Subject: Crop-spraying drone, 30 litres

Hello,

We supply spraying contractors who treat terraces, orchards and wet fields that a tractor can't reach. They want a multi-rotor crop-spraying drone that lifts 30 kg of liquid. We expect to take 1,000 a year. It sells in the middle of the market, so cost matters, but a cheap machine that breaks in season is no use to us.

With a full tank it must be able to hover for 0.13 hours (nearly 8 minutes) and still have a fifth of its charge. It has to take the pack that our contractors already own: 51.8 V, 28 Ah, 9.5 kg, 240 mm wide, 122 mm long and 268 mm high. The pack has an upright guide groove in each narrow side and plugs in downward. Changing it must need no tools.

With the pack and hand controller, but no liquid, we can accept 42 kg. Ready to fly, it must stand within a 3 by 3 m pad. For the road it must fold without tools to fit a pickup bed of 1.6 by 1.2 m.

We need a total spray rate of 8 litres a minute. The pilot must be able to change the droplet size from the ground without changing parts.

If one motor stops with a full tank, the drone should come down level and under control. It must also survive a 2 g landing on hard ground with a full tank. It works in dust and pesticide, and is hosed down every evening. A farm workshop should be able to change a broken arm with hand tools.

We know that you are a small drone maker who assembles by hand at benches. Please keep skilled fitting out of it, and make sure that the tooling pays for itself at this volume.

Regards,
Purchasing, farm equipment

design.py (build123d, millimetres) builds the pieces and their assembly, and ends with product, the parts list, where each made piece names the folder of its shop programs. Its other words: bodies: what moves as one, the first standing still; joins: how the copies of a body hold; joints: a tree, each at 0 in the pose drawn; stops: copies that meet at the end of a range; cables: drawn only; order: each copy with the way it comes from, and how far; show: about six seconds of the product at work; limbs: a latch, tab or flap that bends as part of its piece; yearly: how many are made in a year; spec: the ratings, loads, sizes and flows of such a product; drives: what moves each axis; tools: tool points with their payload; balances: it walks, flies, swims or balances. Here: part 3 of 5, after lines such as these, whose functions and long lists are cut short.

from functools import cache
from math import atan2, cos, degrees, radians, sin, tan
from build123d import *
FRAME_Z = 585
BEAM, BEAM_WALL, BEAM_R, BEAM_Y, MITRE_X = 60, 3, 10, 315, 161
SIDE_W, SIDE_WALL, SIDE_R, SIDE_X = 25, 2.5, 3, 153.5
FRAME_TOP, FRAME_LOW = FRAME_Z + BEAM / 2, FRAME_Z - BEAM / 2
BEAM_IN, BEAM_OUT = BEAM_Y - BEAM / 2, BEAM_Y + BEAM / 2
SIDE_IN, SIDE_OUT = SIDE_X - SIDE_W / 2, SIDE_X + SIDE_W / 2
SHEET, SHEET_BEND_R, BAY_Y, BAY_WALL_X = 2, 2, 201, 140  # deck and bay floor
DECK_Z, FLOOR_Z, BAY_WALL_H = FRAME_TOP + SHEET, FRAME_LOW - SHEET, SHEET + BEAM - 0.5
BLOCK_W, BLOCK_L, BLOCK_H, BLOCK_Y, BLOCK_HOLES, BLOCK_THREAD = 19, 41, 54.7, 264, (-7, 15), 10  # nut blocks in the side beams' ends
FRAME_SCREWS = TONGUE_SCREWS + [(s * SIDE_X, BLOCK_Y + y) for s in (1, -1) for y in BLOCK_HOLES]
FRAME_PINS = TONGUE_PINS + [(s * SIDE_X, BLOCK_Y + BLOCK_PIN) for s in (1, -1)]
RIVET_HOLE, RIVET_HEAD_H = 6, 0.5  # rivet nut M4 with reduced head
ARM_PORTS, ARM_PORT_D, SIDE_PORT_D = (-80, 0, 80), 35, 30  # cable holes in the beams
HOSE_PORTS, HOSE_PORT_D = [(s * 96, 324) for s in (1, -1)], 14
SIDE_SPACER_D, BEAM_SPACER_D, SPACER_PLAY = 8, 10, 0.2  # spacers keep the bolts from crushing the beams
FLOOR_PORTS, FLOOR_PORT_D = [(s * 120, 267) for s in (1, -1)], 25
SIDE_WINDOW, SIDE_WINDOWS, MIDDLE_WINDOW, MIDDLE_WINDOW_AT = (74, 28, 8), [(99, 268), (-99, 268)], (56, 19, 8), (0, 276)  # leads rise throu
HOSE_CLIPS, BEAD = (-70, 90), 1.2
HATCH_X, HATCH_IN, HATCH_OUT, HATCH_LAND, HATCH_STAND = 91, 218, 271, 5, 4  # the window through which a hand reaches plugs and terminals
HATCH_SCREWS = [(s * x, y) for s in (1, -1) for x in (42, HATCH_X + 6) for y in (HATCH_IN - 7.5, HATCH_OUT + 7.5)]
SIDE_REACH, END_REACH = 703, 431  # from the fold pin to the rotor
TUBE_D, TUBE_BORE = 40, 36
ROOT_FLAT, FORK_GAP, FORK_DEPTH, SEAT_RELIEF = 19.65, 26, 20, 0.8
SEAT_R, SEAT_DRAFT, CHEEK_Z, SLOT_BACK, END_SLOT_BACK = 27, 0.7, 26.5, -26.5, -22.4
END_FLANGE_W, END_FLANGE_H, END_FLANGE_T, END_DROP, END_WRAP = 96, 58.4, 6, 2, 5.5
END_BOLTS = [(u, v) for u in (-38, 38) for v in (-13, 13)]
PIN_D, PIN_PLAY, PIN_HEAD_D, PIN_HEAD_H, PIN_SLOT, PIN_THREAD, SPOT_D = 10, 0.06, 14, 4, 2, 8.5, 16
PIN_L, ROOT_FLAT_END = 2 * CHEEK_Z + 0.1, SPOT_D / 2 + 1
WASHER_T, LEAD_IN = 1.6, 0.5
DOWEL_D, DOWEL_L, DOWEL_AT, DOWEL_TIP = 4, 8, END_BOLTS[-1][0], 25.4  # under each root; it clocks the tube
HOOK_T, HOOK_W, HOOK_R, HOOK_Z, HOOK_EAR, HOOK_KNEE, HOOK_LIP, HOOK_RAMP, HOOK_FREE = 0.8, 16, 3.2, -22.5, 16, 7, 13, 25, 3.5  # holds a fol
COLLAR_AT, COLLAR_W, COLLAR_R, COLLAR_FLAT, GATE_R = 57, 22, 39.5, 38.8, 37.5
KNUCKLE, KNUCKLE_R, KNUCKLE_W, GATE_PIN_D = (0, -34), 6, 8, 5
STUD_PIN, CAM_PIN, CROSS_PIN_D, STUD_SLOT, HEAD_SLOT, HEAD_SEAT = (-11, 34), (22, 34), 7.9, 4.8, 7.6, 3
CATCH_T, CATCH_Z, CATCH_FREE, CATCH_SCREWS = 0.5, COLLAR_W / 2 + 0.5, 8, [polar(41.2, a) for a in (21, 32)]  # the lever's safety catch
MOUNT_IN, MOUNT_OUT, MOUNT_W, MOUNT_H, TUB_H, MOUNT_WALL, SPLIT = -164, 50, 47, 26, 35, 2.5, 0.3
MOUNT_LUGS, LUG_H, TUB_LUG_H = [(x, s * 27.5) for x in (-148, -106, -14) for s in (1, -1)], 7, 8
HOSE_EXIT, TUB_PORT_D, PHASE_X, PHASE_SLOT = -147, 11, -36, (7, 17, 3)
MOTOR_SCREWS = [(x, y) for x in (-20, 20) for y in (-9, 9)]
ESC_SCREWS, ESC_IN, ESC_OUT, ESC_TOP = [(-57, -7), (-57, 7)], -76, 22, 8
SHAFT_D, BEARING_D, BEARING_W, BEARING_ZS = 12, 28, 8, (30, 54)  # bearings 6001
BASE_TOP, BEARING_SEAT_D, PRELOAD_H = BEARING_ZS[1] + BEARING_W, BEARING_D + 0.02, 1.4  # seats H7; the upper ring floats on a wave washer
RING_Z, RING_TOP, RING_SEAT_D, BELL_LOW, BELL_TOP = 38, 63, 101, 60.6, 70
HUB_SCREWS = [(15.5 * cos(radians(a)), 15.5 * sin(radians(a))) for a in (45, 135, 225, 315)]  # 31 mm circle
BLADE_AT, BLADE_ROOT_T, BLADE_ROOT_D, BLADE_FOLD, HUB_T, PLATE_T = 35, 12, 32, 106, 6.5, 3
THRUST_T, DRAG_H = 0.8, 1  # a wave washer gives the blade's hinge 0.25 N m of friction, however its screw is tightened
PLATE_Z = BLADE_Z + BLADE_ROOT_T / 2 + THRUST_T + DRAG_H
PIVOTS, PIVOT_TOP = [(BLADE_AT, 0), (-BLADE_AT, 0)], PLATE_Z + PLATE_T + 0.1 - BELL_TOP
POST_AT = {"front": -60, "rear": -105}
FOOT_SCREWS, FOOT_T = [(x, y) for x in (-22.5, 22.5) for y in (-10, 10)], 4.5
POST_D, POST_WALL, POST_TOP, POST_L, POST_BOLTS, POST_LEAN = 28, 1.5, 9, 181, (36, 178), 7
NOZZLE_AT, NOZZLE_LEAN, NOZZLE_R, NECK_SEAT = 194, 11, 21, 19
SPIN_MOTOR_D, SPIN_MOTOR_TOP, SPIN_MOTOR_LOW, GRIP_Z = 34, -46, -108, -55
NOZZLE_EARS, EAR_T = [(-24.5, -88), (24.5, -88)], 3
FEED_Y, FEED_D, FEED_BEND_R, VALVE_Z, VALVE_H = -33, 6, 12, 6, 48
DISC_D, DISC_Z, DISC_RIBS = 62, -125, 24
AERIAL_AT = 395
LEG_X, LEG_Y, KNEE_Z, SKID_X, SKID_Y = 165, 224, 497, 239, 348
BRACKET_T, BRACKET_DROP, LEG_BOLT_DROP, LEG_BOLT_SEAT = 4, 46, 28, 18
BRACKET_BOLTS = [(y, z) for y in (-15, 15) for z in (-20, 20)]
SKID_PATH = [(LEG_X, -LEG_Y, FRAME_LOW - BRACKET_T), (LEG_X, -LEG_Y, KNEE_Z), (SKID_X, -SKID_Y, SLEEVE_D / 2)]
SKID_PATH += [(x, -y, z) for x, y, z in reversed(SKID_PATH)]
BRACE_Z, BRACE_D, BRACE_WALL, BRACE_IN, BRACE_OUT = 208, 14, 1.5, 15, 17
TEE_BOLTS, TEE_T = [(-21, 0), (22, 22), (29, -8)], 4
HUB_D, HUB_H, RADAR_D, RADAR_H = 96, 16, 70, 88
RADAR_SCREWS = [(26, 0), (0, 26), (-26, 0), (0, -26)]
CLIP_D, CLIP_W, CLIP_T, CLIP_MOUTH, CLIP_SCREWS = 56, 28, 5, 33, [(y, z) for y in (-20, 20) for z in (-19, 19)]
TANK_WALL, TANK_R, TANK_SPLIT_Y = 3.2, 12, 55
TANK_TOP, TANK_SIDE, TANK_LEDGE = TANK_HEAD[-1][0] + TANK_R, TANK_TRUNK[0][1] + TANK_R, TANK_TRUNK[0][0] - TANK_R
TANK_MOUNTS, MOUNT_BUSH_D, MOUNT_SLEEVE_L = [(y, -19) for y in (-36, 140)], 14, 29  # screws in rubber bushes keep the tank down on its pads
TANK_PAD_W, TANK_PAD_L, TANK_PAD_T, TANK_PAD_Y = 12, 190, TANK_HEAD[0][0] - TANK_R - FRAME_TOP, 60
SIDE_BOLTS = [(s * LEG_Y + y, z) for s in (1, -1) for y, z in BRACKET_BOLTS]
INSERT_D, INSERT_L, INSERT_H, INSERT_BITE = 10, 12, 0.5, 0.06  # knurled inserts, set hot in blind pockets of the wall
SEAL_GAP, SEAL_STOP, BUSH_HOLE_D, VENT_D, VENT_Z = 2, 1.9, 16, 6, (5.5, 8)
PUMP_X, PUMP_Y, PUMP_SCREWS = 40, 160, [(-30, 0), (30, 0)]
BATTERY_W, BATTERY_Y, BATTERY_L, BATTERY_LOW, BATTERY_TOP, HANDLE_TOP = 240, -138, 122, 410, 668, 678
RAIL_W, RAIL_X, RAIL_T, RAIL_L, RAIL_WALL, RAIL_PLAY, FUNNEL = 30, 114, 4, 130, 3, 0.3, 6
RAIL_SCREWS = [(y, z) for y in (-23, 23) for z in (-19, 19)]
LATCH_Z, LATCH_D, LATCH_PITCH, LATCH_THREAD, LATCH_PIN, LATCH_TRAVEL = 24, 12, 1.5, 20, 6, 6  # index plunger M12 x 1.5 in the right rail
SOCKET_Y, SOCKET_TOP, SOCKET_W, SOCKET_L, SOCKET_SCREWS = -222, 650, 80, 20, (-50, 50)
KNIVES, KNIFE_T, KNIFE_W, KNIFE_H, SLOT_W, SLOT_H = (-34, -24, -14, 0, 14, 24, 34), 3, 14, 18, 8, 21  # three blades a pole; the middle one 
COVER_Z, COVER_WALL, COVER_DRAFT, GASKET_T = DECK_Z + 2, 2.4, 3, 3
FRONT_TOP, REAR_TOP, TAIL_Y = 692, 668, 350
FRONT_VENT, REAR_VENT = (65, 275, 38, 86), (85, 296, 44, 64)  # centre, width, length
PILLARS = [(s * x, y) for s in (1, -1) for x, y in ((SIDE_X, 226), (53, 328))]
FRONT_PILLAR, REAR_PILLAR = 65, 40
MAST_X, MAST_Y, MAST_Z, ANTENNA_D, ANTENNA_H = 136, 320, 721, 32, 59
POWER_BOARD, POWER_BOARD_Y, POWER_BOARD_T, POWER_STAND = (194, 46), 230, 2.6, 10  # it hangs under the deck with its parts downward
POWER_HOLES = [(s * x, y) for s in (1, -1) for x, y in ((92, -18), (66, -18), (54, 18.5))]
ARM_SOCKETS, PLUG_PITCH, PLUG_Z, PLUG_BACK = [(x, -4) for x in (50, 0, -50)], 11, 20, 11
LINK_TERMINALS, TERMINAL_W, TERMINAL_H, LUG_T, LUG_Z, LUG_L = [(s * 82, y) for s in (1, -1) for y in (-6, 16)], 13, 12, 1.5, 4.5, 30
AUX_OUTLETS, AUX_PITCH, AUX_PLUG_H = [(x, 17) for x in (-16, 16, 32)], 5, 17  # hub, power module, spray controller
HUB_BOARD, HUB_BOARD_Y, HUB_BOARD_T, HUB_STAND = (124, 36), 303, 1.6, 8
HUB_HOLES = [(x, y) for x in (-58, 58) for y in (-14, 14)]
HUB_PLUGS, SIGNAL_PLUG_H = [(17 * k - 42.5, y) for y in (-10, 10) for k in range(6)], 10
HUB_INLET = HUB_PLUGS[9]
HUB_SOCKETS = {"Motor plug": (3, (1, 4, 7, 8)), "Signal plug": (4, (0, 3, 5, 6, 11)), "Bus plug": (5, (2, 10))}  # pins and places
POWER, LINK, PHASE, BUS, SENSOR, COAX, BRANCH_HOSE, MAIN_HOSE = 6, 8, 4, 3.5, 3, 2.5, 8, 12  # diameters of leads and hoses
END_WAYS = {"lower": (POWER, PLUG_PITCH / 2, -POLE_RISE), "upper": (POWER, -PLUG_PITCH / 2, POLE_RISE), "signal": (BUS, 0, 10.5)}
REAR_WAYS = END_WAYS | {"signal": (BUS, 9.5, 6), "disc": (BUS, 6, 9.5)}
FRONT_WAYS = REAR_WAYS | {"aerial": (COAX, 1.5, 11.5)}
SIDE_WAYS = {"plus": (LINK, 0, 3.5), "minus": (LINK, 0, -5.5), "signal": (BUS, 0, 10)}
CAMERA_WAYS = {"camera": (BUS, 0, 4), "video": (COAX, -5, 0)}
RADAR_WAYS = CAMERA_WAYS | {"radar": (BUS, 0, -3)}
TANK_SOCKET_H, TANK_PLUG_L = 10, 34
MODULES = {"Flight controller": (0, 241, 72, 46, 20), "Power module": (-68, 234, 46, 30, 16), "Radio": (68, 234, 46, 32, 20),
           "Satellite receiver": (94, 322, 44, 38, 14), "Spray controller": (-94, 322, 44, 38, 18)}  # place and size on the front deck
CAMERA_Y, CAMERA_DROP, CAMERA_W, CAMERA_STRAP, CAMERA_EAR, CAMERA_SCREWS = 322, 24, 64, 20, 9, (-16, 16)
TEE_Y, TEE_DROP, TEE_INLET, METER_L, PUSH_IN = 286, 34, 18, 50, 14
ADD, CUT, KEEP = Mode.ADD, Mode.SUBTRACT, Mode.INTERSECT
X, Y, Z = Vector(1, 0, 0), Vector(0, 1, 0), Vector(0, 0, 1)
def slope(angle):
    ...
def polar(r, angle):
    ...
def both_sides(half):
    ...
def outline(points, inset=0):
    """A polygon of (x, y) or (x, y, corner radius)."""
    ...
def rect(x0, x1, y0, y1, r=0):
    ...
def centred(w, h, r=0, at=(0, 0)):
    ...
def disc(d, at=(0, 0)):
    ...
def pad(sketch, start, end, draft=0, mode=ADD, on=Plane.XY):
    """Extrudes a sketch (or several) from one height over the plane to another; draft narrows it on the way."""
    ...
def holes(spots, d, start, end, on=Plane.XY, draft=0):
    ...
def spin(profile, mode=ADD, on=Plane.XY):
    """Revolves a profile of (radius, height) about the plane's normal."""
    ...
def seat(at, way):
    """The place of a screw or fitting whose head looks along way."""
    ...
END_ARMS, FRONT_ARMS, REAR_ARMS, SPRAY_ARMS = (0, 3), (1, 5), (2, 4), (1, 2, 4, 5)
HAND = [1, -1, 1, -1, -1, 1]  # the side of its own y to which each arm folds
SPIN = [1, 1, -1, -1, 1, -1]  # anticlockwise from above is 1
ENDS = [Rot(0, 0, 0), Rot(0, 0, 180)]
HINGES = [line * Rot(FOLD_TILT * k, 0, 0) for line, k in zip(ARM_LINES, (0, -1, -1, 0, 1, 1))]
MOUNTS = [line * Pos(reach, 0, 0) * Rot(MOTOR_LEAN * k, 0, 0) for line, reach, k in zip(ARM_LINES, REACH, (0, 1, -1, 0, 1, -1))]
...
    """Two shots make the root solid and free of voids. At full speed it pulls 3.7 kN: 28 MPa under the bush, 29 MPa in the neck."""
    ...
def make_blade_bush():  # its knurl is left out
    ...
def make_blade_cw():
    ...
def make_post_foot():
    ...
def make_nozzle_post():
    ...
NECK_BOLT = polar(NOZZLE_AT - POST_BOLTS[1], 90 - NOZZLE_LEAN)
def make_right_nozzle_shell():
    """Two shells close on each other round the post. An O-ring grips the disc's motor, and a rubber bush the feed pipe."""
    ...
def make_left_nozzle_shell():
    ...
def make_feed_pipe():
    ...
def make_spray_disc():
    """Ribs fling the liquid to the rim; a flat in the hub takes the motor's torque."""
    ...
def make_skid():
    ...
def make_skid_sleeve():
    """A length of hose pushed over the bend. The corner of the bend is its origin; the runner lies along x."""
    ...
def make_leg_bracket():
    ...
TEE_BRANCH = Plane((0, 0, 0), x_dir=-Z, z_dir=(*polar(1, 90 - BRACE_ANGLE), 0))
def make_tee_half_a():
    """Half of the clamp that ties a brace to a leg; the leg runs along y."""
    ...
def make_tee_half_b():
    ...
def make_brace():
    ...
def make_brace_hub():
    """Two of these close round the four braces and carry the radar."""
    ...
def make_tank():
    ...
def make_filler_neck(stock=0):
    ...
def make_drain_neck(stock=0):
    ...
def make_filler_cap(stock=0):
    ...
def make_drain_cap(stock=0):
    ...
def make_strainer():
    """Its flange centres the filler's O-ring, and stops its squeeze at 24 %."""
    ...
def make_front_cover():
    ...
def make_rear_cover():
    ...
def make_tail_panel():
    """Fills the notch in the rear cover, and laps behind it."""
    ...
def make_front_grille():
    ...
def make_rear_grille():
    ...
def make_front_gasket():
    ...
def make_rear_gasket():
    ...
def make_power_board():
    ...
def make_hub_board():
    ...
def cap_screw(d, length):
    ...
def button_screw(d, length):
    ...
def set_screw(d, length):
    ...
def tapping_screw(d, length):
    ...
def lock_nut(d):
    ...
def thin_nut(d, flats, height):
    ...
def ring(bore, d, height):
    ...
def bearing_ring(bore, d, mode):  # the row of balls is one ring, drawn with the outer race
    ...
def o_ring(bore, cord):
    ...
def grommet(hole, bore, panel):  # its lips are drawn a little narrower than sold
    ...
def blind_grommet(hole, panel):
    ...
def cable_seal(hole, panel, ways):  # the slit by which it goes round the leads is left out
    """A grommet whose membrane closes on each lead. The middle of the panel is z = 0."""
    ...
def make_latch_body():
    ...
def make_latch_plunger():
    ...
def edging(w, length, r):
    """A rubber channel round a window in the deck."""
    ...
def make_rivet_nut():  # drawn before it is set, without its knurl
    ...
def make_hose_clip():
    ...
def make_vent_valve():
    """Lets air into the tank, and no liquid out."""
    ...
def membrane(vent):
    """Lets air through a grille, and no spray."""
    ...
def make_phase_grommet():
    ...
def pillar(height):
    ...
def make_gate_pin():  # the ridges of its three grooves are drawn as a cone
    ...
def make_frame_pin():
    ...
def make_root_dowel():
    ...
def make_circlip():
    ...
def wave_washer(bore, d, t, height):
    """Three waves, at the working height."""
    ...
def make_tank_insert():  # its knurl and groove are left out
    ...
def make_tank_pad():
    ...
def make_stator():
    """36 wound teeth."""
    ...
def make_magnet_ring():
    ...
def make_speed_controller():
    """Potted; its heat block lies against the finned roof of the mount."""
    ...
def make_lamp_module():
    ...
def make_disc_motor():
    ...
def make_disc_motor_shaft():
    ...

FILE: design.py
def make_check_valve():
    grip = (FEED_D - 0.06) / 2
    with BuildPart() as p:
        spin([(grip, 0), (6, 0), (6, 3), (8, 3), (8, 11), (9.5, 13), (9.5, 26), (8.5, 27), (8.5, 31), (9.5, 32), (9.5, VALVE_H - 4), (6.5, VALVE_H - 3), (6.5, VALVE_H),
              (4, VALVE_H), (4, VALVE_H - 15), (2, VALVE_H - 15), (2, 14), (grip, 14)])
    return p.part


PUMP_AXIS = Plane((0, 0, 27), x_dir=X, z_dir=Y)
PUMP_HEAD, PUMP_INLET = 64, Plane((0, 64, 44), x_dir=X, z_dir=(0, -1, 1))


def make_pump():
    """It hangs by its foot under the tank's ledge; z points down from the tank."""
    with BuildPart() as p:
        spin([(0, -24), (21, -24, 3), (21, 42), (25, 44), (25, 80, 5), (0, 80)], on=PUMP_AXIS)
        pad(centred(74, 22, 5), INSERT_H, INSERT_H + 4)
        pad(centred(24, 22), INSERT_H, 12)
        pad(disc(18, (0, PUMP_HEAD)), -10, 12)
        pad(disc(17), 0, 24, on=PUMP_INLET)
        holes(PUMP_SCREWS, 5.5, 0, 10)
        spin([(0, -20), (4.03, -20), (4.03, -14), (13, -14), (13, 34), (4.03, 34), (4.03, 50), (20, 50), (20, 74), (0, 74)], CUT, PUMP_AXIS)
        holes([(0, PUMP_HEAD)], 12, -10, 12)
        holes([(0, 0)], 8, -4, 24, PUMP_INLET)
        holes([(0, 0)], 12, 24 - PUSH_IN, 24, PUMP_INLET)
    return p.part


def make_pump_rotor():
    with BuildPart() as p:
        spin([(0, -19.9), (4, -19.9), (4, -13.9), (12, -13.9), (12, 33.9), (4, 33.9), (4, 51), (18, 51), (18, 55), (0, 55)], on=PUMP_AXIS)
    return p.part


def make_flow_meter():
    with BuildPart() as p:
        spin([(0, -10), (6, -10), (6, 0), (9, 0), (9, METER_L), (6, METER_L), (6, METER_L - PUSH_IN), (0, METER_L - PUSH_IN)])
        pad(centred(32, 32, 10, (0, 19)), -13, 13, on=Plane.XZ)
        holes([(0, 0)], 8, -10, METER_L)
    return p.part


OUTLET_PORT = Plane((0, 0, 17), z_dir=(Plane(OUTLETS[0]).to_local_coords(OUTLETS[0].position + Y)))
BUSH_BORE, BARBED_STEM = 11.4, [(5.4, -9), (6.6, -5.4), (6.2, -5.4), (6.2, 2)]  # the stem squeezes the bush by 22 %


def make_tank_bush():
    r, bore = BUSH_HOLE_D / 2, BUSH_BORE / 2
    with BuildPart() as p:
        spin([(bore, 2), (r + 3, 2), (r + 3, 0), (r, 0), (r, -TANK_WALL), (r + 0.6, -TANK_WALL), (r - 0.4, -5.2), (bore, -5.2)])
    return p.part


def make_tank_outlet():
    with BuildPart() as p:
        spin([(0, -9), *BARBED_STEM, (12, 2), (12, 5), (9, 5), (9, 26.5, 3), (0, 26.5)])
        pad(disc(17), 0, 24, on=OUTLET_PORT)
        holes([(0, 0)], 9, -9, 21)
        holes([(0, 0)], 8, 0, 24, OUTLET_PORT)
        holes([(0, 0)], 12, 24 - PUSH_IN, 24, OUTLET_PORT)
    return p.part


def make_level_switch():
    with BuildPart() as p:
        spin([(0, -14), *BARBED_STEM, (15, 2), (15, 16, 3), (5, 16), (4, 24), (0, 24)])
    return p.part


def make_hose_tee():
    with BuildPart() as p:
        pad(disc(18), 0, -TEE_DROP - 8)
        pad(disc(14, (0, -TEE_DROP)), -24, 24, on=Plane.YZ)
        pad(disc(17, (0, -TEE_INLET)), 0, -24, on=Plane.YZ)
        holes([(0, -TEE_DROP)], 8, -24, 24, Plane.YZ)
        holes([(0, -TEE_INLET)], 12, 0, -24, Plane.YZ)
        holes([(0, 0)], 7, -TEE_INLET, -TEE_DROP)
        holes([(0, 0)], 4, 0, -10)
    return p.part


def make_battery():
    """Funnels lead it on to the rails. A ramp pushes the latch back, which then springs into a pocket; its nose plugs on the socket."""
    w, half, nose = BATTERY_W / 2, BATTERY_L / 2, SOCKET_Y - BATTERY_Y
    floor, flank, shoulder, latch = RAIL_X - 0.8, RAIL_W / 2 + RAIL_PLAY, FRAME_TOP + RAIL_T, FRAME_TOP + LATCH_Z
    with BuildPart() as p:
        pad(centred(BATTERY_W, BATTERY_L, 12), BATTERY_LOW, BATTERY_TOP)
        chamfer(p.edges().group_by(Axis.Z)[-1] + p.edges().group_by(Axis.Z)[0], 6)
        pad(outline(both_sides([(54, -24, 4), (54, nose - 12, 5), (34, nose - 33, 5)])), SOCKET_TOP, HANDLE_TOP, 4)
        pad(rect(-76, 76, -18, half - 10, 8), BATTERY_TOP, BATTERY_TOP - 22, 12, CUT)
        pad(outline(both_sides([(92, BATTERY_TOP - 2), (76, HANDLE_TOP, 10)])), 2, 20, on=Plane.XZ)
        pad([rect(-32, 32, -54, -32, 5), rect(-28, 28, -96, -64, 5)], HANDLE_TOP - 2, HANDLE_TOP, mode=CUT)
        pad([disc(10, (22, -43)), *(centred(6, 4, 1, (x, -43)) for x in range(-22, 9, 10))], HANDLE_TOP - 2, HANDLE_TOP - 0.5)  # power button and charge lamps
        for s in (1, -1):
            groove = rect(s * floor, s * (w + 5), -flank, flank)
            pad(groove, BATTERY_LOW, shoulder, mode=CUT)
            pad(groove, BATTERY_LOW + 6 * FUNNEL, BATTERY_LOW, -degrees(atan2(1, 5)), CUT)
            pad(outline([(s * floor, shoulder), (s * w, shoulder), (s * w, shoulder + 12)]), -4, 4, mode=CUT, on=Plane.XZ)
            pad(rect(s * floor, s * w, -4.5, 4.5), latch - LATCH_PIN / 2 - 0.6, latch + LATCH_PIN, mode=CUT)
        pad([centred(SLOT_W, KNIFE_W + 5, 0, (x, nose)) for x in KNIVES], SOCKET_TOP, SOCKET_TOP + SLOT_H, mode=CUT)
    return p.part


def make_battery_contact():
    """Two sprung fingers, which follow the blade as the battery moves in its rails."""
    x, waist, t = SLOT_W / 2, KNIFE_T / 2 - 0.2, 0.5
    with BuildPart() as p:
        pad(outline(both_sides([(x, SLOT_H), (waist + t, 7), (x - 0.5, 1), (x - 0.5 - t, 1), (waist, 7), (x - t - 0.1, SLOT_H - t)])), -KNIFE_W / 2, KNIFE_W / 2, on=Plane.XZ)
    return p.part


def make_battery_socket():
    """Soldered into the rear power board. It rises through the deck, against which two screws draw its flange and gasket."""
    height, flange, spots = SOCKET_TOP - DECK_Z - 1.5, -SHEET - SEAL_GAP, [(x, 0) for x in SOCKET_SCREWS]
    knives = [centred(KNIFE_T, KNIFE_W, 0, (x, 0)) for x in KNIVES]
    with BuildPart() as p:
        pad(centred(SOCKET_W, SOCKET_L, 4), -POWER_STAND, height)
        pad(centred(110, SOCKET_L + 12, 6), flange, flange - 4)
        pad([disc(7, at) for at in spots], -SHEET, -POWER_STAND)
        pad(knives, height, height + KNIFE_H - 4)
        pad(knives, height + KNIFE_H - 4, height + KNIFE_H, 15)
        holes(spots, 4, -SHEET, 0.5 - POWER_STAND)
    return p.part


def make_socket_gasket():
    with BuildPart() as p:
        pad(centred(SOCKET_W + 11, SOCKET_L + 11, 8), 0, GASKET_T)
        pad(centred(SOCKET_W + 1, SOCKET_L + 1, 4), 0, GASKET_T, mode=CUT)
    return p.part


def keyed(w, h):
    return outline([(-w / 2, -h / 2), (w / 2 - 3, -h / 2), (w / 2, 3 - h / 2), (w / 2, h / 2 - 3), (w / 2 - 3, h / 2), (-w / 2, h / 2)])


def make_power_socket():
    with BuildPart() as p:
        pad(keyed(22, 12), 0, 13)
        pad(keyed(19.6, 9.6), 3, 13, mode=CUT)
    return p.part


def make_power_plug():
    """Angled: it is pushed up through the hatch, and its leads leave sideways."""
    with BuildPart() as p:
        pad(keyed(19.64, 9.64), 3, 13)
        pad(rect(-11, 11, -6, PLUG_BACK, 2), 13, PLUG_Z + 10)
    return p.part


def make_power_terminal():
    with BuildPart() as p:
        pad(centred(TERMINAL_W, TERMINAL_W, 1), 0, TERMINAL_H)
        holes([(0, 0)], 6, 1, TERMINAL_H)
    return p.part


def make_link_lug():
    """Its barrel is sleeved."""
    with BuildPart() as p:
        pad([disc(12), rect(0, 12, -4, 4)], 0, LUG_T)
        pad(disc(10, (0, LUG_Z)), 10, LUG_L, on=Plane.YZ)
        holes([(0, 0)], 6.4, 0, LUG_T)
    return p.part


def make_tank_socket():
    """The underside of the bay floor is z = 0."""
    r = FLOOR_PORT_D / 2 - 0.5
    with BuildPart() as p:
        spin([(0, TANK_SOCKET_H), (r, TANK_SOCKET_H), (r, 0), (15, 0), (15, -3), (r, -3), (r, -12), (0, -12)])
    return p.part


def make_tank_plug():
    r = FLOOR_PORT_D / 2 - 0.5
    with BuildPart() as p:
        spin([(0, -12), (r, -12), (r, -3), (14.5, -3), (14.5, -17, 1), (11, -17), (9, -TANK_PLUG_L, 1), (0, -TANK_PLUG_L)])
    return p.part


def make_supply_plug():  # XT30
    with BuildPart() as p:
        pad(outline([(-5.1, -2.6), (5.1, -2.6, 2), (5.1, 2.6, 2), (-5.1, 2.6)]), 0, AUX_PLUG_H)
    return p.part


def signal_plug(name):  # JST XH
    pins = HUB_SOCKETS[name][0]
    with BuildPart() as p:
        pad(centred(2.5 * pins + 2.4, 5.8), 0, 7)
        pad(centred(2.5 * pins + 1, 4.2), 7, SIGNAL_PLUG_H)
    return p.part


def module(name):
    """A cased unit; its sockets are left out"""
    w, length, height = MODULES[name][2:]
    with BuildPart() as p:
        pad(centred(w, length, 4), 0, height)
        chamfer(p.edges().group_by(Axis.Z)[-1], 1.5)
        pad([centred(2, length - 12, 0, (x, 0)) for x in range(-12, 13, 6)], height - 1, height, mode=CUT)
    return p.part


def make_satellite_antenna():
    r = ANTENNA_D / 2
    with BuildPart() as p:
        spin([(0, ANTENNA_H), (r - 1, ANTENNA_H, 4), (r, 0), (6, 0), (6, -11), (0, -11)])
    return p.part


def make_whip_aerial():
    """Sold with its collar for the tube."""
    with BuildPart() as p:
        spin([(0, -15), (8, -15), (7, -50), (6, -54), (4.5, -200, 3), (0, -200)])
        pad(disc(TUBE_D + 3), -9, 9, on=Plane.YZ)
        holes([(0, 0)], TUBE_D, -10, 10, Plane.YZ)
    return p.part


def make_radar():
    r = RADAR_D / 2
    with BuildPart() as p:
        spin([(0, 0), (r + 2, 0), (r + 2, -12), (r, -14), (r - 1, -RADAR_H, 9), (0, -RADAR_H)])
        holes(RADAR_SCREWS, 4, 0, -11)
        for a in range(0, 360, 90):  # the screws of its dome
            spin([(0, r - 2), (2.8, r - 2), (2.8, r + 0.6, 1), (1, r + 0.6), (1, r - 0.4), (0, r - 0.4)], on=Plane((0, 0, -60), z_dir=(*polar(1, a), 0)))
    return p.part


def make_camera():
    """A lens between two lamps, looking along y."""
    with BuildPart() as p:
        pad(centred(CAMERA_W, 30, 6), 14, -22, on=Plane.XZ)
        pad([disc(18), disc(14, (21, 0)), disc(14, (-21, 0))], -22, -26, 10, on=Plane.XZ)
        holes([(0, 0), (21, 0), (-21, 0)], 10, -24.5, -26, Plane.XZ)
        for s in (1, -1):
            holes([(0, 0)], 4, s * CAMERA_W / 2, s * (CAMERA_W / 2 - 8), Plane.YZ)
    return p.part


def make_hand_controller():
    with BuildPart() as p:
        pad(outline(both_sides([(64, -50, 14), (83, -30, 20), (78, 50, 16)])), 0, 34)
        chamfer(p.edges().group_by(Axis.Z)[-1] + p.edges().group_by(Axis.Z)[0], 8)
        pad(centred(94, 60, 3, (0, -6)), 33, 34, mode=CUT)
        for s in (1, -1):
            spin([(0, 30), (11, 30), (10, 37), (2.5, 38), (2.5, 46), (4.5, 47), (4.5, 54), (0, 54)], on=Plane((s * 59, 18, 0)))
        for x, lean in ((-40, 14), (30, 0)):
            spin([(0, 0), (6, 0), (5.5, 40), (3.5, 176, 2), (0, 176)], on=Plane(Pos(x, -44, 20) * Rot(0, lean, 0)))
    return p.part


# Where every copy stands

FLIP = Rot(180, 0, 0)
ORIGIN = Location()
DECKS = [end * Pos(0, 0, DECK_Z) for end in ENDS]
FLOORS = [end * Pos(0, 0, FLOOR_Z) for end in ENDS]
FOLDS = [hinge * (FLIP if hand < 0 else ORIGIN) for hinge, hand in zip(HINGES, HAND)]
POWER_BOARDS = [deck_top * Pos(0, POWER_BOARD_Y, -POWER_STAND) * Rot(0, 180, 0) for deck_top in DECKS]
HUB_BOARDS = [end * Pos(0, HUB_BOARD_Y, FRAME_TOP + HUB_STAND) for end in ENDS]
POWER_PLUGS = [board * Pos(*at, POWER_BOARD_T) for board in POWER_BOARDS for at in ARM_SOCKETS]
LUGS = [board * Pos(x, y, POWER_BOARD_T + TERMINAL_H) * Rot(0, 0, degrees(atan2(LEG_Y - POWER_BOARD_Y - y, SIDE_IN * x / abs(x) - x))) for board in POWER_BOARDS for x, y in LINK_TERMINALS]
TANK_PORT = FLOORS[0] * Pos(*FLOOR_PORTS[1])
LATCH = seat((SIDE_IN, BATTERY_Y, FRAME_TOP + LATCH_Z), X)
SPARE_PORTS = [(i, x) for i in range(6) for x in ([HOSE_EXIT, *POST_AT.values()] if i in END_ARMS else [POST_AT["rear" if i in FRONT_ARMS else "front"]])]
CAMERA_BRACKETS = [end * Pos(0, CAMERA_Y, FRAME_LOW - RIVET_HEAD_H) for end in ENDS]
CAMERAS = [bracket * Pos(0, 0, -CAMERA_DROP) for bracket in CAMERA_BRACKETS]
LAMPS = [mount * Plane.YZ.offset(MOUNT_OUT).location for mount in MOUNTS]
BRACKETS = [Pos(sx * SIDE_OUT, sy * LEG_Y, FRAME_LOW) * ENDS[sx < 0] for sx, sy in CORNERS]


def at_corner(v, sx, sy):
    return Vector(sx * v.X, sy * v.Y, v.Z)


def corner_plane(origin, first, second, sx, sy):
    origin, first, second = (at_corner(Vector(v), sx, sy) for v in (origin, first, second))
    return Plane(origin, x_dir=first, z_dir=first.cross(second)).location


def arm_port(s):
    return Plane((s * ARM_PORTS[2], BEAM_IN + BEAM_WALL / 2, FRAME_Z), x_dir=X * (s or 1), z_dir=-Y * (s or 1)).location


def on(places, spots, z=0, turn=ORIGIN):
    return [place * Pos(*at, z) * turn for place in places for at in spots]


def each(places, *moves):
    return [place * move for place in places for move in moves]


TEES = [corner_plane(TEE_AT, LEG_WAY, -BRACE_WAY, *c) * Rot(0, 0, -90) for c in CORNERS]
COVER_SEATS = on(DECKS[:1], PILLARS, FRONT_PILLAR + COVER_WALL) + on(DECKS[1:], PILLARS, REAR_PILLAR + COVER_WALL)
AT = {
    "Right side beam": [Pos(SIDE_X, 0, FRAME_Z)],
    "Left side beam": [Pos(-SIDE_X, 0, FRAME_Z)],
    "Crossbeam": each(ENDS, Pos(0, 0, FRAME_Z)),
    "Front deck": [Pos(0, 0, FRAME_TOP)],
    "Rear deck": [ENDS[1] * Pos(0, 0, FRAME_TOP)],
    "Bay floor": FLOORS,
    "Nut block": each(ENDS, *(Pos(s * SIDE_X, BLOCK_Y, FRAME_Z) for s in (1, -1))),
    "Deck screw": on(DECKS, FRAME_SCREWS),
    "Floor screw": on(FLOORS, FRAME_SCREWS, 0, FLIP),
    "Deck pin": on(DECKS, FRAME_PINS),
    "Floor pin": on(FLOORS, FRAME_PINS, 0, FLIP),
    "Beam grommet": each(ENDS, arm_port(0)),
    "Front arm grommet": each(ENDS[:1], arm_port(1), arm_port(-1)),
    "Rear arm grommet": each(ENDS[1:], arm_port(1), arm_port(-1)),
    "Side grommet": each(ENDS, *(Plane((s * (SIDE_IN + SIDE_WALL / 2), LEG_Y, FRAME_Z), x_dir=Y * s, z_dir=X * s).location for s in (1, -1))),
    "Floor grommet": on(FLOORS[:1], FLOOR_PORTS[:1], SHEET / 2),
    "Rear floor grommet": on(FLOORS[1:], FLOOR_PORTS[:1], SHEET / 2),
    "Blind grommet": on(FLOORS[1:], FLOOR_PORTS[1:]),

    "Hose grommet": on(ENDS, HOSE_PORTS, FRAME_LOW),
    "Bay sealant": ENDS,
    "Bay hatch": each(FLOORS, Pos(0, 0, -HATCH_STAND)),
    "Hatch gasket": each(FLOORS, Pos(0, 0, SHEET - HATCH_STAND)),
    "Hatch standoff": on(FLOORS, HATCH_SCREWS, SHEET, FLIP),
    "Hatch screw": on(FLOORS, HATCH_SCREWS, -HATCH_STAND, FLIP),
    "Side edging": on(ENDS, SIDE_WINDOWS, FRAME_TOP),
    "Middle edging": on(ENDS, [MIDDLE_WINDOW_AT], FRAME_TOP),
    "Hose clip": [Pos(SIDE_X, y, FRAME_LOW) for y in HOSE_CLIPS],
    "Side spacer": [seat((s * (SIDE_IN + SIDE_WALL), y, FRAME_Z + z), X * s) for s in (1, -1) for y, z in SIDE_BOLTS],
    "Beam spacer": each(ENDS, *(seat((u, BEAM_IN + BEAM_WALL, FRAME_Z - END_DROP + v), Y) for u, v in END_BOLTS)),
    "Battery rail": [Pos(0, BATTERY_Y, FRAME_TOP) * end * Pos(SIDE_X, 0, 0) for end in ENDS],
    "Rail screw": [seat((s * (SIDE_IN - RAIL_T), BATTERY_Y + y, FRAME_Z + z), -X * s) for s in (1, -1) for y, z in RAIL_SCREWS],
    "Rail rivet nut": [seat((s * SIDE_IN, BATTERY_Y + y, FRAME_Z + z), -X * s) for s in (1, -1) for y, z in RAIL_SCREWS],
    "Latch body": [LATCH],
    "Latch plunger": [LATCH],
    "Clip rivet nut": each(ENDS, *(seat((SIDE_OUT, y, FRAME_Z + z), X) for y, z in CLIP_SCREWS)),
    "Arm clip": each(ENDS, Pos(SIDE_OUT, 0, FRAME_Z) * Rot(90, 0, 0)),
    "Clip screw": each(ENDS, *(seat((SIDE_OUT + CLIP_T - 0.16, y, FRAME_Z + z), X) for y, z in CLIP_SCREWS)),

    "Right socket": [FOLDS[1], FOLDS[2]],
    "Left socket": [FOLDS[4], FOLDS[5]],
    "Nose socket": [HINGES[0]],
    "Tail socket": [HINGES[3]],
    "Socket bolt": [end * seat((u, BEAM_OUT + END_FLANGE_T + HOOK_T * (v < 0 and u * HAND[i] < 0), FRAME_Z - END_DROP + v), Y) for end, i in zip(ENDS, END_ARMS) for u, v in END_BOLTS],
    "Socket nut": each(ENDS, *(seat((u, BEAM_IN, FRAME_Z - END_DROP + v), -Y) for u, v in END_BOLTS)),
    "Arm root": HINGES,
    "Root dowel": each(HINGES, DOWEL),
    "Fold catch": [HINGES[i] * Pos(0, HAND[i] * DOWEL_AT, 0) for i in END_ARMS],
    "Fold pin": each(HINGES, Pos(0, 0, CHEEK_Z)),
    "Fold washer": each(HINGES, Pos(0, 0, CHEEK_Z - PIN_L) * FLIP),
    "Fold screw": each(HINGES, Pos(0, 0, CHEEK_Z - PIN_L - 1.2) * FLIP),
    "Fold spacer": each(HINGES, Pos(0, 0, ROOT_FLAT), Pos(0, 0, -ROOT_FLAT - WASHER_T)),
    "Collar back": COLLARS,
    "Collar screw": each(COLLARS, seat((-COLLAR_FLAT, 0, 0), -X)),
    "Collar gate": COLLARS,
    "Gate pin": on(COLLARS, [KNUCKLE], -10),
    "Anchor pin": on(COLLARS, [STUD_PIN]),
    "Cam pin": on(COLLARS, [CAM_PIN]),
    "Lock stud": each(COLLARS, seat((CAM_PIN[0] + HEAD_SEAT, CAM_PIN[1], 0), X)),
    "Lock set screw": on(COLLARS, [CAM_PIN], COLLAR_W / 2 - 1),
    "Lock lever": COLLARS,
    "Lock catch": each(COLLARS, Pos(0, 0, CATCH_Z)),
    "Catch screw": on(COLLARS, CATCH_SCREWS, CATCH_Z + CATCH_T),
    "End tube": [MOUNTS[i] for i in END_ARMS],
    "Front tube": [MOUNTS[i] for i in FRONT_ARMS],
    "Rear tube": [MOUNTS[i] for i in REAR_ARMS],
    "Whip aerial": [MOUNTS[i] * Pos(AERIAL_AT - SIDE_REACH, 0, 0) for i in FRONT_ARMS],

    **dict.fromkeys(["Mount top", "Mount tub", "Speed controller", "Motor base", "Stator"], MOUNTS),
    "Mount screw": on(MOUNTS, MOUNT_LUGS, -TUB_LUG_H, FLIP),
    "Mount sealant": each(MOUNTS, ORIGIN, FLIP),
    "Tub plug": [MOUNTS[i] * Pos(x, 0, -TUB_H) for i, x in SPARE_PORTS],
    "Tub screw": on([MOUNTS[i] * Pos(POST_AT["rear"], 0, 0) for i in END_ARMS], FOOT_SCREWS, -TUB_H, FLIP),
    "Controller screw": on(MOUNTS, ESC_SCREWS, MOUNT_H),
    "Motor screw": on(MOUNTS, MOTOR_SCREWS, MOUNT_H - MOUNT_WALL, FLIP),
    "Phase grommet": each(MOUNTS, Pos(PHASE_X, 0, MOUNT_H - MOUNT_WALL)),
    "Lamp lens": LAMPS,
    "Lamp module": LAMPS,
    "Bearing spring": each(MOUNTS, Pos(0, 0, BEARING_ZS[1] - PRELOAD_H)),
    "Bearing spacer": each(ROTORS, Pos(0, 0, BEARING_ZS[0] + BEARING_W)),
    **dict.fromkeys(["Bearing outer ring", "Bearing inner ring"], each(MOUNTS, *(Pos(0, 0, z) for z in BEARING_ZS))),
    **dict.fromkeys(["Motor bell", "Magnet ring", "Motor shaft"], ROTORS),
    "Circlip": each(ROTORS, Pos(0, 0, BEARING_ZS[0] - 1.05)),
    "Blade hub": each(ROTORS, Pos(0, 0, BELL_TOP)),
    "Blade plate": each(ROTORS, Pos(0, 0, PLATE_Z)),
    "Hub screw": on(ROTORS, HUB_SCREWS, PLATE_Z + PLATE_T),
    "Blade pin": on(ROTORS, PIVOTS, BELL_TOP),
    "Blade bolt": on(ROTORS, PIVOTS, BELL_TOP + PIVOT_TOP),
    "Blade washer": each(BLADES, Pos(0, 0, -BLADE_ROOT_T / 2 - THRUST_T), Pos(0, 0, BLADE_ROOT_T / 2)),
    "Blade spring": each(BLADES, Pos(0, 0, BLADE_ROOT_T / 2 + THRUST_T)),
    "Blade bush": each(BLADES, Pos(0, 0, -BLADE_ROOT_T / 2)),
    "Blade heart": BLADES,
    "Blade CCW": [place for k, place in enumerate(BLADES) if SPIN[k // 2] > 0],
    "Blade CW": [place for k, place in enumerate(BLADES) if SPIN[k // 2] < 0],

    "Post foot": POSTS,
    "Foot screw": on(FEET, FOOT_SCREWS, -FOOT_T, FLIP),
    "Nozzle post": POSTS,
    "Post bolt": each(POSTS, seat((0, -POST_D / 2, -POST_BOLTS[0]), -Y)),
    "Post nut": each(POSTS, seat((0, POST_D / 2, -POST_BOLTS[0]), Y)),
    **dict.fromkeys(["Right nozzle shell", "Left nozzle shell", "Feed pipe", "Disc motor", "Disc motor shaft"], NOZZLES),
    "Motor O-ring": each(NOZZLES, Pos(0, 0, GRIP_Z)),
    "Feed bush": each(NOZZLES, Pos(0, FEED_Y, GRIP_Z)),
    "Neck bolt": each(NOZZLES, seat((NECK_SEAT, *NECK_BOLT), X)),
    "Neck nut": each(NOZZLES, seat((-NECK_SEAT, *NECK_BOLT), -X)),
    "Ear screw": each(NOZZLES, *(seat((EAR_T, *at), X) for at in NOZZLE_EARS)),
    "Ear nut": each(NOZZLES, *(seat((-EAR_T, *at), -X) for at in NOZZLE_EARS)),
    "Check valve": each(NOZZLES, Pos(0, FEED_Y, VALVE_Z)),
    "Spray disc": each(NOZZLES, Pos(0, 0, DISC_Z)),
    "Disc screw": each(NOZZLES, Pos(0, 0, DISC_Z) * FLIP),

    "Leg bracket": BRACKETS,
    "Bracket bolt": each(BRACKETS, *(seat((BRACKET_T + 0.52 - (BEAM / 2 + z) * slope(0.5), y, BEAM / 2 + z), X) for y, z in BRACKET_BOLTS)),
    "Bracket nut": each(BRACKETS, *(seat((-SIDE_W, y, BEAM / 2 + z), -X) for y, z in BRACKET_BOLTS)),
    "Skid": ENDS,
    "Skid sleeve": [corner_plane(SKID_PATH[3], -Y, LEG_WAY, *c) for c in CORNERS],
    "Leg bolt": [seat((sx * LEG_X, sy * (LEG_Y + LEG_BOLT_SEAT), FRAME_LOW - LEG_BOLT_DROP), Y * sy) for sx, sy in CORNERS],
    "Leg nut": [seat((sx * LEG_X, sy * (LEG_Y - LEG_BOLT_SEAT), FRAME_LOW - LEG_BOLT_DROP), Y * -sy) for sx, sy in CORNERS],
    "Tee half A": TEES,
    "Tee half B": TEES,
    "Tee bolt": on(TEES, TEE_BOLTS, TEE_T),
    "Tee nut": on(TEES, TEE_BOLTS, -TEE_T, FLIP),
    "Brace": each(TEES, TEE_BRANCH.offset(BRACE_OUT).location),
    "Brace hub": [Pos(0, 0, BRACE_Z) * FLIP, Pos(0, 0, BRACE_Z)],
    "Radar": [Pos(0, 0, BRACE_Z - HUB_H)],
    "Radar screw": on([ORIGIN], RADAR_SCREWS, BRACE_Z + HUB_H),
    "Radar grommet": [Pos(0, 0, BRACE_Z + HUB_H - 1.5)],

    "Tank": [ORIGIN],
    "Tank insert": TANK_INSERTS,
    "Tank pad": [Pos(s * (SIDE_IN + SIDE_R + TANK_PAD_W / 2), TANK_PAD_Y, FRAME_TOP) for s in (1, -1)],
    "Tank mount": each(TANK_INSERTS[:4], Pos(0, 0, SIDE_IN - TANK_SIDE)),
    "Tank sleeve": each(TANK_INSERTS[:4], Pos(0, 0, INSERT_H)),
    "Tank washer": each(TANK_INSERTS[:4], Pos(0, 0, INSERT_H + MOUNT_SLEEVE_L)),
    "Tank screw": each(TANK_INSERTS[:4], Pos(0, 0, INSERT_H + MOUNT_SLEEVE_L + 1.2)),
    "Filler neck": [FILLER],
    "Drain neck": [DRAIN],
    "Strainer": [FILLER],
    "Filler seal": [FILLER * Pos(0, 0, SEAL_GAP / 2)],
    "Filler cap": [FILLER * Pos(0, 0, SEAL_GAP)],
    "Vent valve": [FILLER * Pos(0, 0, SEAL_GAP)],
    "Drain seal": [DRAIN * Pos(0, 0, SEAL_GAP / 2)],
    "Drain cap": [DRAIN * Pos(0, 0, SEAL_GAP)],
    "Tank bush": OUTLETS + LEVEL_SWITCHES,
    "Tank outlet": OUTLETS,
    "Level switch": LEVEL_SWITCHES,
    "Pump": PUMPS,
    "Pump rotor": PUMPS,
    "Pump screw": on(PUMPS, PUMP_SCREWS, INSERT_H + 4),
    "Flow meter": each(PUMPS, Pos(0, PUMP_HEAD, -10) * FLIP),
    "Hose tee": each(FLOORS, Pos(0, TEE_Y, 0)),
    "Hose tee screw": each(FLOORS, Pos(0, TEE_Y, SHEET)),

    "Front cover": ENDS[:1],
    "Rear cover": ENDS[1:],
    "Front gasket": DECKS[:1],
    "Rear gasket": DECKS[1:],
    **dict.fromkeys(["Front grille", "Front membrane"], [Pos(s * FRONT_VENT[0], FRONT_VENT[1], FRONT_TOP) for s in (1, -1)]),
    **dict.fromkeys(["Rear grille", "Rear membrane"], [Pos(s * REAR_VENT[0], -REAR_VENT[1], REAR_TOP) for s in (1, -1)]),
    "Tail panel": [ENDS[1] * TAIL_FACE],
    "Deck stud": on(ENDS, PILLARS, FRAME_TOP),
    "Front pillar": on(DECKS[:1], PILLARS),
    "Rear pillar": on(DECKS[1:], PILLARS),
    "Cover washer": COVER_SEATS,
    "Cover screw": each(COVER_SEATS, Pos(0, 0, 0.8)),
    "Satellite antenna": [Pos(s * MAST_X, MAST_Y, MAST_Z) for s in (1, -1)],
    "Antenna nut": [Pos(s * MAST_X, MAST_Y, MAST_Z - COVER_WALL) * FLIP for s in (1, -1)],

    "Battery": [Pos(0, BATTERY_Y, 0)],
    "Battery contact": [Pos(x, SOCKET_Y, SOCKET_TOP) for x in KNIVES],
    "Battery socket": [Pos(0, SOCKET_Y, DECK_Z)],
    "Battery socket bolt": [Pos(x, SOCKET_Y, DECK_Z + 0.8) for x in SOCKET_SCREWS],
    "Socket washer": [Pos(x, SOCKET_Y, DECK_Z) for x in SOCKET_SCREWS],
    "Socket gasket": [Pos(0, SOCKET_Y, FRAME_TOP - SEAL_GAP)],
    "Power board": POWER_BOARDS,
    "Power standoff": on(POWER_BOARDS, POWER_HOLES, -POWER_STAND),
    "Power board screw": on(POWER_BOARDS, POWER_HOLES, POWER_BOARD_T),
    "Power socket": POWER_PLUGS,
    "Power plug": POWER_PLUGS,
    "Power terminal": on(POWER_BOARDS, LINK_TERMINALS, POWER_BOARD_T),
    "Link lug": LUGS,
    "Lug screw": each(LUGS, Pos(0, 0, LUG_T)),
    "Tank socket": [TANK_PORT],
    "Tank socket nut": [TANK_PORT * Pos(0, 0, SHEET)],
    "Tank plug": [TANK_PORT],
    "Hub board": HUB_BOARDS,
    "Hub standoff": on(HUB_BOARDS, HUB_HOLES, -HUB_STAND),
    "Hub board screw": on(HUB_BOARDS, HUB_HOLES, HUB_BOARD_T),
    **{name: on(HUB_BOARDS, [HUB_PLUGS[k] for k in places], HUB_BOARD_T) for name, (_, places) in HUB_SOCKETS.items()},
    "Supply plug": on(POWER_BOARDS, AUX_OUTLETS, POWER_BOARD_T) + on(HUB_BOARDS, [HUB_INLET], HUB_BOARD_T),
    **{name: [Pos(x, y, DECK_Z)] for name, (x, y, *size) in MODULES.items()},
    "Camera bracket": CAMERA_BRACKETS,
    "Camera rivet nut": on(CAMERA_BRACKETS, [(x, 0) for x in CAMERA_SCREWS], RIVET_HEAD_H, FLIP),
    "Camera bracket screw": on(CAMERA_BRACKETS, [(x, 0) for x in CAMERA_SCREWS], -SHEET, FLIP),
    "Camera": CAMERAS,
    "Camera screw": each(CAMERAS, *(seat((s * (CAMERA_W / 2 + SHEET), 0, 0), X * s) for s in (1, -1))),
    "Hand controller": [Pos(-22, -215, HANDLE_TOP) * Rot(0, 0, 28)],
}


def copies(name, piece):
    return [place * piece for place in AT[name]]


if __name__ == "__main__":
    assembly = Compound(children=[
        *copies("Right side beam", make_right_side_beam()),  # Right side beam
        *copies("Left side beam", make_left_side_beam()),  # Left side beam
        *copies("Crossbeam", make_crossbeam()),  # Crossbeam
        *copies("Front deck", make_front_deck()),  # Front deck
        *copies("Rear deck", make_rear_deck()),  # Rear deck
        *copies("Bay floor", make_bay_floor()),  # Bay floor
        *copies("Nut block", make_nut_block()),  # Nut block
        *copies("Deck screw", button_screw(5, 12)),  # Deck screw
        *copies("Floor screw", button_screw(5, 12)),  # Floor screw
        *copies("Deck pin", make_frame_pin()),  # Deck pin
        *copies("Floor pin", make_frame_pin()),  # Floor pin
        *copies("Beam grommet", cable_seal(ARM_PORT_D, BEAM_WALL, END_WAYS)),  # Beam grommet
        *copies("Front arm grommet", cable_seal(ARM_PORT_D, BEAM_WALL, FRONT_WAYS)),  # Front arm grommet
        *copies("Rear arm grommet", cable_seal(ARM_PORT_D, BEAM_WALL, REAR_WAYS)),  # Rear arm grommet
        *copies("Side grommet", cable_seal(SIDE_PORT_D, SIDE_WALL, SIDE_WAYS)),  # Side grommet
        *copies("Floor grommet", cable_seal(FLOOR_PORT_D, SHEET, RADAR_WAYS)),  # Floor grommet
        *copies("Rear floor grommet", cable_seal(FLOOR_PORT_D, SHEET, CAMERA_WAYS)),  # Rear floor grommet
        *copies("Blind grommet", blind_grommet(FLOOR_PORT_D, SHEET)),  # Blind grommet
        *copies("Hose grommet", grommet(HOSE_PORT_D, 10, BEAM_WALL)),  # Hose grommet
        *copies("Bay sealant", make_bay_sealant()),  # Bay sealant
        *copies("Bay hatch", make_bay_hatch()),  # Bay hatch
        *copies("Hatch gasket", make_hatch_gasket()),  # Hatch gasket
        *copies("Hatch standoff", ring(3, 4.2, HATCH_STAND)),  # Hatch standoff
        *copies("Hatch screw", button_screw(3, 6)),  # Hatch screw
        *copies("Side edging", edging(*SIDE_WINDOW)),  # Side edging
        *copies("Middle edging", edging(*MIDDLE_WINDOW)),  # Middle edging
        *copies("Hose clip", make_hose_clip()),  # Hose clip
        *copies("Side spacer", ring(5.3, SIDE_SPACER_D, SIDE_W - SIDE_WALL)),  # Side spacer
        *copies("Beam spacer", ring(6.4, BEAM_SPACER_D, BEAM - BEAM_WALL)),  # Beam spacer
        *copies("Battery rail", make_battery_rail()),  # Battery rail
        *copies("Rail screw", button_screw(4, 14)),  # Rail screw
        *copies("Rail rivet nut", make_rivet_nut()),  # Rail rivet nut
        *copies("Latch body", make_latch_body()),  # Latch body
        *copies("Latch plunger", make_latch_plunger()),  # Latch plunger
        *copies("Clip rivet nut", make_rivet_nut()),  # Clip rivet nut
        *copies("Arm clip", make_arm_clip()),  # Arm clip
        *copies("Clip screw", button_screw(4, 16)),  # Clip screw
        *copies("Right socket", make_right_socket()),  # Right socket
        *copies("Left socket", make_left_socket()),  # Left socket
        *copies("Nose socket", make_nose_socket()),  # Nose socket
        *copies("Tail socket", make_tail_socket()),  # Tail socket
        *copies("Socket bolt", cap_screw(6, 75)),  # Socket bolt
        *copies("Socket nut", lock_nut(6)),  # Socket nut
        *copies("Arm root", make_arm_root()),  # Arm root
        *copies("Root dowel", make_root_dowel()),  # Root dowel
        *copies("Fold catch", make_fold_catch()),  # Fold catch
        *copies("Fold pin", make_fold_pin()),  # Fold pin
        *copies("Fold washer", ring(5.3, 15, 1.2)),  # Fold washer
        *copies("Fold screw", button_screw(5, 8)),  # Fold screw
        *copies("Fold spacer", ring(PIN_D + 1, 17, WASHER_T)),  # Fold spacer
        *copies("Collar back", make_collar_back()),  # Collar back
        *copies("Collar screw", cap_screw(3, 16)),  # Collar screw
        *copies("Collar gate", make_collar_gate()),  # Collar gate
        *copies("Gate pin", make_gate_pin()),  # Gate pin
        *copies("Anchor pin", make_anchor_pin()),  # Anchor pin
        *copies("Cam pin", make_cam_pin()),  # Cam pin
        *copies("Lock stud", cap_screw(4, 40)),  # Lock stud
        *copies("Lock set screw", set_screw(3, 8)),  # Lock set screw
        *copies("Lock lever", make_lock_lever()),  # Lock lever
        *copies("Lock catch", make_lock_catch()),  # Lock catch
        *copies("Catch screw", tapping_screw(2.9, 9.5)),  # Catch screw
        *copies("End tube", make_end_tube()),  # End tube
        *copies("Front tube", side_tube(FRONT_ARMS, AERIAL_AT - SIDE_REACH)),  # Front tube
        *copies("Rear tube", side_tube(REAR_ARMS, POST_AT["rear"])),  # Rear tube
        *copies("Whip aerial", make_whip_aerial()),  # Whip aerial
        *copies("Mount top", make_mount_top()),  # Mount top
        *copies("Mount tub", make_mount_tub()),  # Mount tub
        *copies("Speed controller", make_speed_controller()),  # Speed controller
        *copies("Motor base", make_motor_base()),  # Motor base
        *copies("Stator", make_stator()),  # Stator
        *copies("Mount screw", cap_screw(4, 14)),  # Mount screw
        *copies("Mount sealant", make_mount_sealant()),  # Mount sealant
        *copies("Tub plug", blind_grommet(TUB_PORT_D, MOUNT_WALL)),  # Tub plug
        *copies("Tub screw", tapping_screw(3.5, 9.5)),  # Tub screw
        *copies("Controller screw", button_screw(3, 8)),  # Controller screw
        *copies("Motor screw", cap_screw(4, 10)),  # Motor screw
        *copies("Phase grommet", make_phase_grommet()),  # Phase grommet
        *copies("Lamp lens", make_lamp_lens()),  # Lamp lens
        *copies("Lamp module", make_lamp_module()),  # Lamp module
        *copies("Bearing spring", wave_washer(23, 27.6, 0.3, PRELOAD_H)),  # Bearing spring
        *copies("Bearing spacer", ring(SHAFT_D + 0.2, 16, BEARING_ZS[1] - BEARING_ZS[0] - BEARING_W)),  # Bearing spacer
        *copies("Bearing outer ring", bearing_ring(17.2, BEARING_D, ADD)),  # Bearing outer ring
        *copies("Bearing inner ring", bearing_ring(SHAFT_D, 17.1, CUT)),  # Bearing inner ring
        *copies("Motor bell", make_motor_bell()),  # Motor bell
        *copies("Magnet ring", make_magnet_ring()),  # Magnet ring
        *copies("Motor shaft", make_motor_shaft()),  # Motor shaft
        *copies("Circlip", make_circlip()),  # Circlip
        *copies("Blade hub", make_blade_hub()),  # Blade hub
        *copies("Blade plate", make_blade_plate()),  # Blade plate
        *copies("Hub screw", cap_screw(4, 30)),  # Hub screw
        *copies("Blade pin", make_blade_pin()),  # Blade pin
        *copies("Blade bolt", button_screw(5, 8)),  # Blade bolt
        *copies("Blade washer", ring(8.2, 20, THRUST_T)),  # Blade washer
        *copies("Blade spring", wave_washer(8.4, 18, 0.25, DRAG_H)),  # Blade spring
        *copies("Blade bush", make_blade_bush()),  # Blade bush
        *copies("Blade heart", make_blade_heart()),  # Blade heart
        *copies("Blade CCW", make_blade_ccw()),  # Blade CCW
        *copies("Blade CW", make_blade_cw()),  # Blade CW
        *copies("Post foot", make_post_foot()),  # Post foot
        *copies("Foot screw", tapping_screw(3.5, 13)),  # Foot screw
        *copies("Nozzle post", make_nozzle_post()),  # Nozzle post
        *copies("Post bolt", button_screw(4, 35)),  # Post bolt
        *copies("Post nut", lock_nut(4)),  # Post nut
        *copies("Right nozzle shell", make_right_nozzle_shell()),  # Right nozzle shell
        *copies("Left nozzle shell", make_left_nozzle_shell()),  # Left nozzle shell
        *copies("Feed pipe", make_feed_pipe()),  # Feed pipe
        *copies("Disc motor", make_disc_motor()),  # Disc motor
        *copies("Disc motor shaft", make_disc_motor_shaft()),  # Disc motor shaft
        *copies("Motor O-ring", o_ring(SPIN_MOTOR_D, 2)),  # Motor O-ring
        *copies("Feed bush", ring(5, 24, 10)),  # Feed bush
        *copies("Neck bolt", button_screw(4, 45)),  # Neck bolt
        *copies("Neck nut", lock_nut(4)),  # Neck nut
        *copies("Ear screw", cap_screw(3, 12)),  # Ear screw
        *copies("Ear nut", lock_nut(3)),  # Ear nut
        *copies("Check valve", make_check_valve()),  # Check valve
        *copies("Spray disc", make_spray_disc()),  # Spray disc
        *copies("Disc screw", button_screw(3, 8)),  # Disc screw
        *copies("Leg bracket", make_leg_bracket()),  # Leg bracket
        *copies("Bracket bolt", button_screw(5, 40)),  # Bracket bolt
        *copies("Bracket nut", lock_nut(5)),  # Bracket nut
        *copies("Skid", make_skid()),  # Skid
        *copies("Skid sleeve", make_skid_sleeve()),  # Skid sleeve
        *copies("Leg bolt", button_screw(5, 45)),  # Leg bolt
        *copies("Leg nut", lock_nut(5)),  # Leg nut
        *copies("Tee half A", make_tee_half_a()),  # Tee half A
        *copies("Tee half B", make_tee_half_b()),  # Tee half B
        *copies("Tee bolt", cap_screw(4, 14)),  # Tee bolt
        *copies("Tee nut", lock_nut(4)),  # Tee nut
        *copies("Brace", make_brace()),  # Brace
        *copies("Brace hub", make_brace_hub()),  # Brace hub
        *copies("Radar", make_radar()),  # Radar
        *copies("Radar screw", cap_screw(4, 40)),  # Radar screw
        *copies("Radar grommet", cable_seal(12, 3, {"radar": (BUS, 0, 0)})),  # Radar grommet
        *copies("Tank", make_tank()),  # Tank
        *copies("Tank insert", make_tank_insert()),  # Tank insert
        *copies("Tank pad", make_tank_pad()),  # Tank pad
        *copies("Tank mount", ring(SIDE_SPACER_D, MOUNT_BUSH_D + 0.5, SIDE_W)),  # Tank mount
        *copies("Tank sleeve", ring(5.3, SIDE_SPACER_D, MOUNT_SLEEVE_L)),  # Tank sleeve
        *copies("Tank washer", ring(5.3, 15, 1.2)),  # Tank washer
        *copies("Tank screw", button_screw(5, 40)),  # Tank screw
        *copies("Filler neck", make_filler_neck()),  # Filler neck
        *copies("Drain neck", make_drain_neck()),  # Drain neck
        *copies("Strainer", make_strainer()),  # Strainer
        *copies("Filler seal", o_ring(77, 2.5)),  # Filler seal
        *copies("Filler cap", make_filler_cap()),  # Filler cap
        *copies("Vent valve", make_vent_valve()),  # Vent valve
        *copies("Drain seal", o_ring(23, 2.5)),  # Drain seal
        *copies("Drain cap", make_drain_cap()),  # Drain cap
        *copies("Tank bush", make_tank_bush()),  # Tank bush
        *copies("Tank outlet", make_tank_outlet()),  # Tank outlet
        *copies("Level switch", make_level_switch()),  # Level switch
        *copies("Pump", make_pump()),  # Pump
        *copies("Pump rotor", make_pump_rotor()),  # Pump rotor
        *copies("Pump screw", cap_screw(5, 12)),  # Pump screw
        *copies("Flow meter", make_flow_meter()),  # Flow meter
        *copies("Hose tee", make_hose_tee()),  # Hose tee
        *copies("Hose tee screw", button_screw(4, 10)),  # Hose tee screw
        *copies("Front cover", make_front_cover()),  # Front cover
        *copies("Rear cover", make_rear_cover()),  # Rear cover
        *copies("Front gasket", make_front_gasket()),  # Front gasket
        *copies("Rear gasket", make_rear_gasket()),  # Rear gasket

        *copies("Front grille", make_front_grille()),  # Front grille
        *copies("Front membrane", membrane(FRONT_VENT)),  # Front membrane
        *copies("Rear grille", make_rear_grille()),  # Rear grille
        *copies("Rear membrane", membrane(REAR_VENT)),  # Rear membrane
        *copies("Tail panel", make_tail_panel()),  # Tail panel
        *copies("Deck stud", ring(0, 4, 10)),  # Deck stud
        *copies("Front pillar", pillar(FRONT_PILLAR)),  # Front pillar
        *copies("Rear pillar", pillar(REAR_PILLAR)),  # Rear pillar
        *copies("Cover washer", ring(4.3, 9, 0.8)),  # Cover washer
        *copies("Cover screw", button_screw(4, 10)),  # Cover screw
        *copies("Satellite antenna", make_satellite_antenna()),  # Satellite antenna
        *copies("Antenna nut", thin_nut(12, 18, 6)),  # Antenna nut
        *copies("Battery", make_battery()),  # Battery
        *copies("Battery contact", make_battery_contact()),  # Battery contact
        *copies("Battery socket", make_battery_socket()),  # Battery socket
        *copies("Battery socket bolt", button_screw(4, 8)),  # Battery socket bolt
        *copies("Socket washer", ring(4.3, 9, 0.8)),  # Socket washer
        *copies("Socket gasket", make_socket_gasket()),  # Socket gasket
        *copies("Power board", make_power_board()),  # Power board
        *copies("Power standoff", ring(3, 4.2, POWER_STAND)),  # Power standoff
        *copies("Power board screw", button_screw(3, 8)),  # Power board screw
        *copies("Power socket", make_power_socket()),  # Power socket
        *copies("Power plug", make_power_plug()),  # Power plug
        *copies("Power terminal", make_power_terminal()),  # Power terminal
        *copies("Link lug", make_link_lug()),  # Link lug
        *copies("Lug screw", button_screw(6, 10)),  # Lug screw
        *copies("Tank socket", make_tank_socket()),  # Tank socket
        *copies("Tank socket nut", thin_nut(24, 29, 4)),  # Tank socket nut
        *copies("Tank plug", make_tank_plug()),  # Tank plug
        *copies("Hub board", make_hub_board()),  # Hub board
        *copies("Hub standoff", ring(3, 4.2, HUB_STAND)),  # Hub standoff
        *copies("Hub board screw", button_screw(3, 6)),  # Hub board screw
        *copies("Signal plug", signal_plug("Signal plug")),  # Signal plug
        *copies("Bus plug", signal_plug("Bus plug")),  # Bus plug
        *copies("Motor plug", signal_plug("Motor plug")),  # Motor plug
        *copies("Supply plug", make_supply_plug()),  # Supply plug
        *copies("Flight controller", module("Flight controller")),  # Flight controller
        *copies("Power module", module("Power module")),  # Power module
        *copies("Radio", module("Radio")),  # Radio
        *copies("Satellite receiver", module("Satellite receiver")),  # Satellite receiver
        *copies("Spray controller", module("Spray controller")),  # Spray controller
        *copies("Camera bracket", make_camera_bracket()),  # Camera bracket
        *copies("Camera rivet nut", make_rivet_nut()),  # Camera rivet nut
        *copies("Camera bracket screw", button_screw(4, 14)),  # Camera bracket screw
        *copies("Camera", make_camera()),  # Camera
        *copies("Camera screw", button_screw(4, 8)),  # Camera screw
        *copies("Hand controller", make_hand_controller()),  # Hand controller
    ])


# The product

def thread(d, pitch, start, end, male=False):
    return {"male": male, "d": d, "pitch": pitch, "from": list(start), "to": list(end)}


def tapped(d, spots, start, end):
    return [thread(d, {3: 0.5, 4: 0.7, 5: 0.8, 6: 1}[d], (*at, start), (*at, end)) for at in spots]


def made(folder, material, finish, **more):
    return {"folder": folder, "material": material, "finish": finish, **more}


def bought(name, **more):
    return {"bought": name, **more}


def unit(name, material, finish, grams, **more):
    return bought(name, material=material, finish=finish, grams=grams, **more)


BLACK, PAINT, NYLON, GREY, TEAL, CARBON = "#1c1d20 paint", "black paint", "black plastic", "#3c4048 plastic", "#12a3b4 plastic", "#1e1f22 plastic"
TEAL_PAINT = TEAL.replace("plastic", "paint")
A2, PATCH, LEAF = "stainless steel A2", " A2 with locking patch", "stainless spring steel 301"
RIVET_NUT = unit("blind rivet nut M4, reduced head, sheet 0.5-3, steel", "zinc steel", "zinc steel", 1.1, threads=tapped(4, [(0, 0)], -5.5, -10))
LARGE_WASHER = unit("large washer DIN 9021 5.3 x 15 x 1.2", A2, "stainless steel", 1.5)
SPRING_PIN = unit("slotted spring pin ISO 8752 6 x 12, heavy duty", "stainless steel", "stainless steel", 1.6)
PLUNGER = "index plunger M12x1.5, pin 6, travel 6, no rest position"
BATTERY = "lithium polymer battery 51.8 V 28 Ah 25 C, 14S, with power switch, fuse, protection, thermistor and CAN gauge"
MOTOR = "frameless outrunner motor 9620, 100 KV, 52 V, 100 A peak"
DISC_MOTOR = "sealed brushless atomiser motor with driver, 52 V 60 W"
PUMP = "diaphragm pump with brushless motor and driver, 52 V 60 W, 5 l/min"
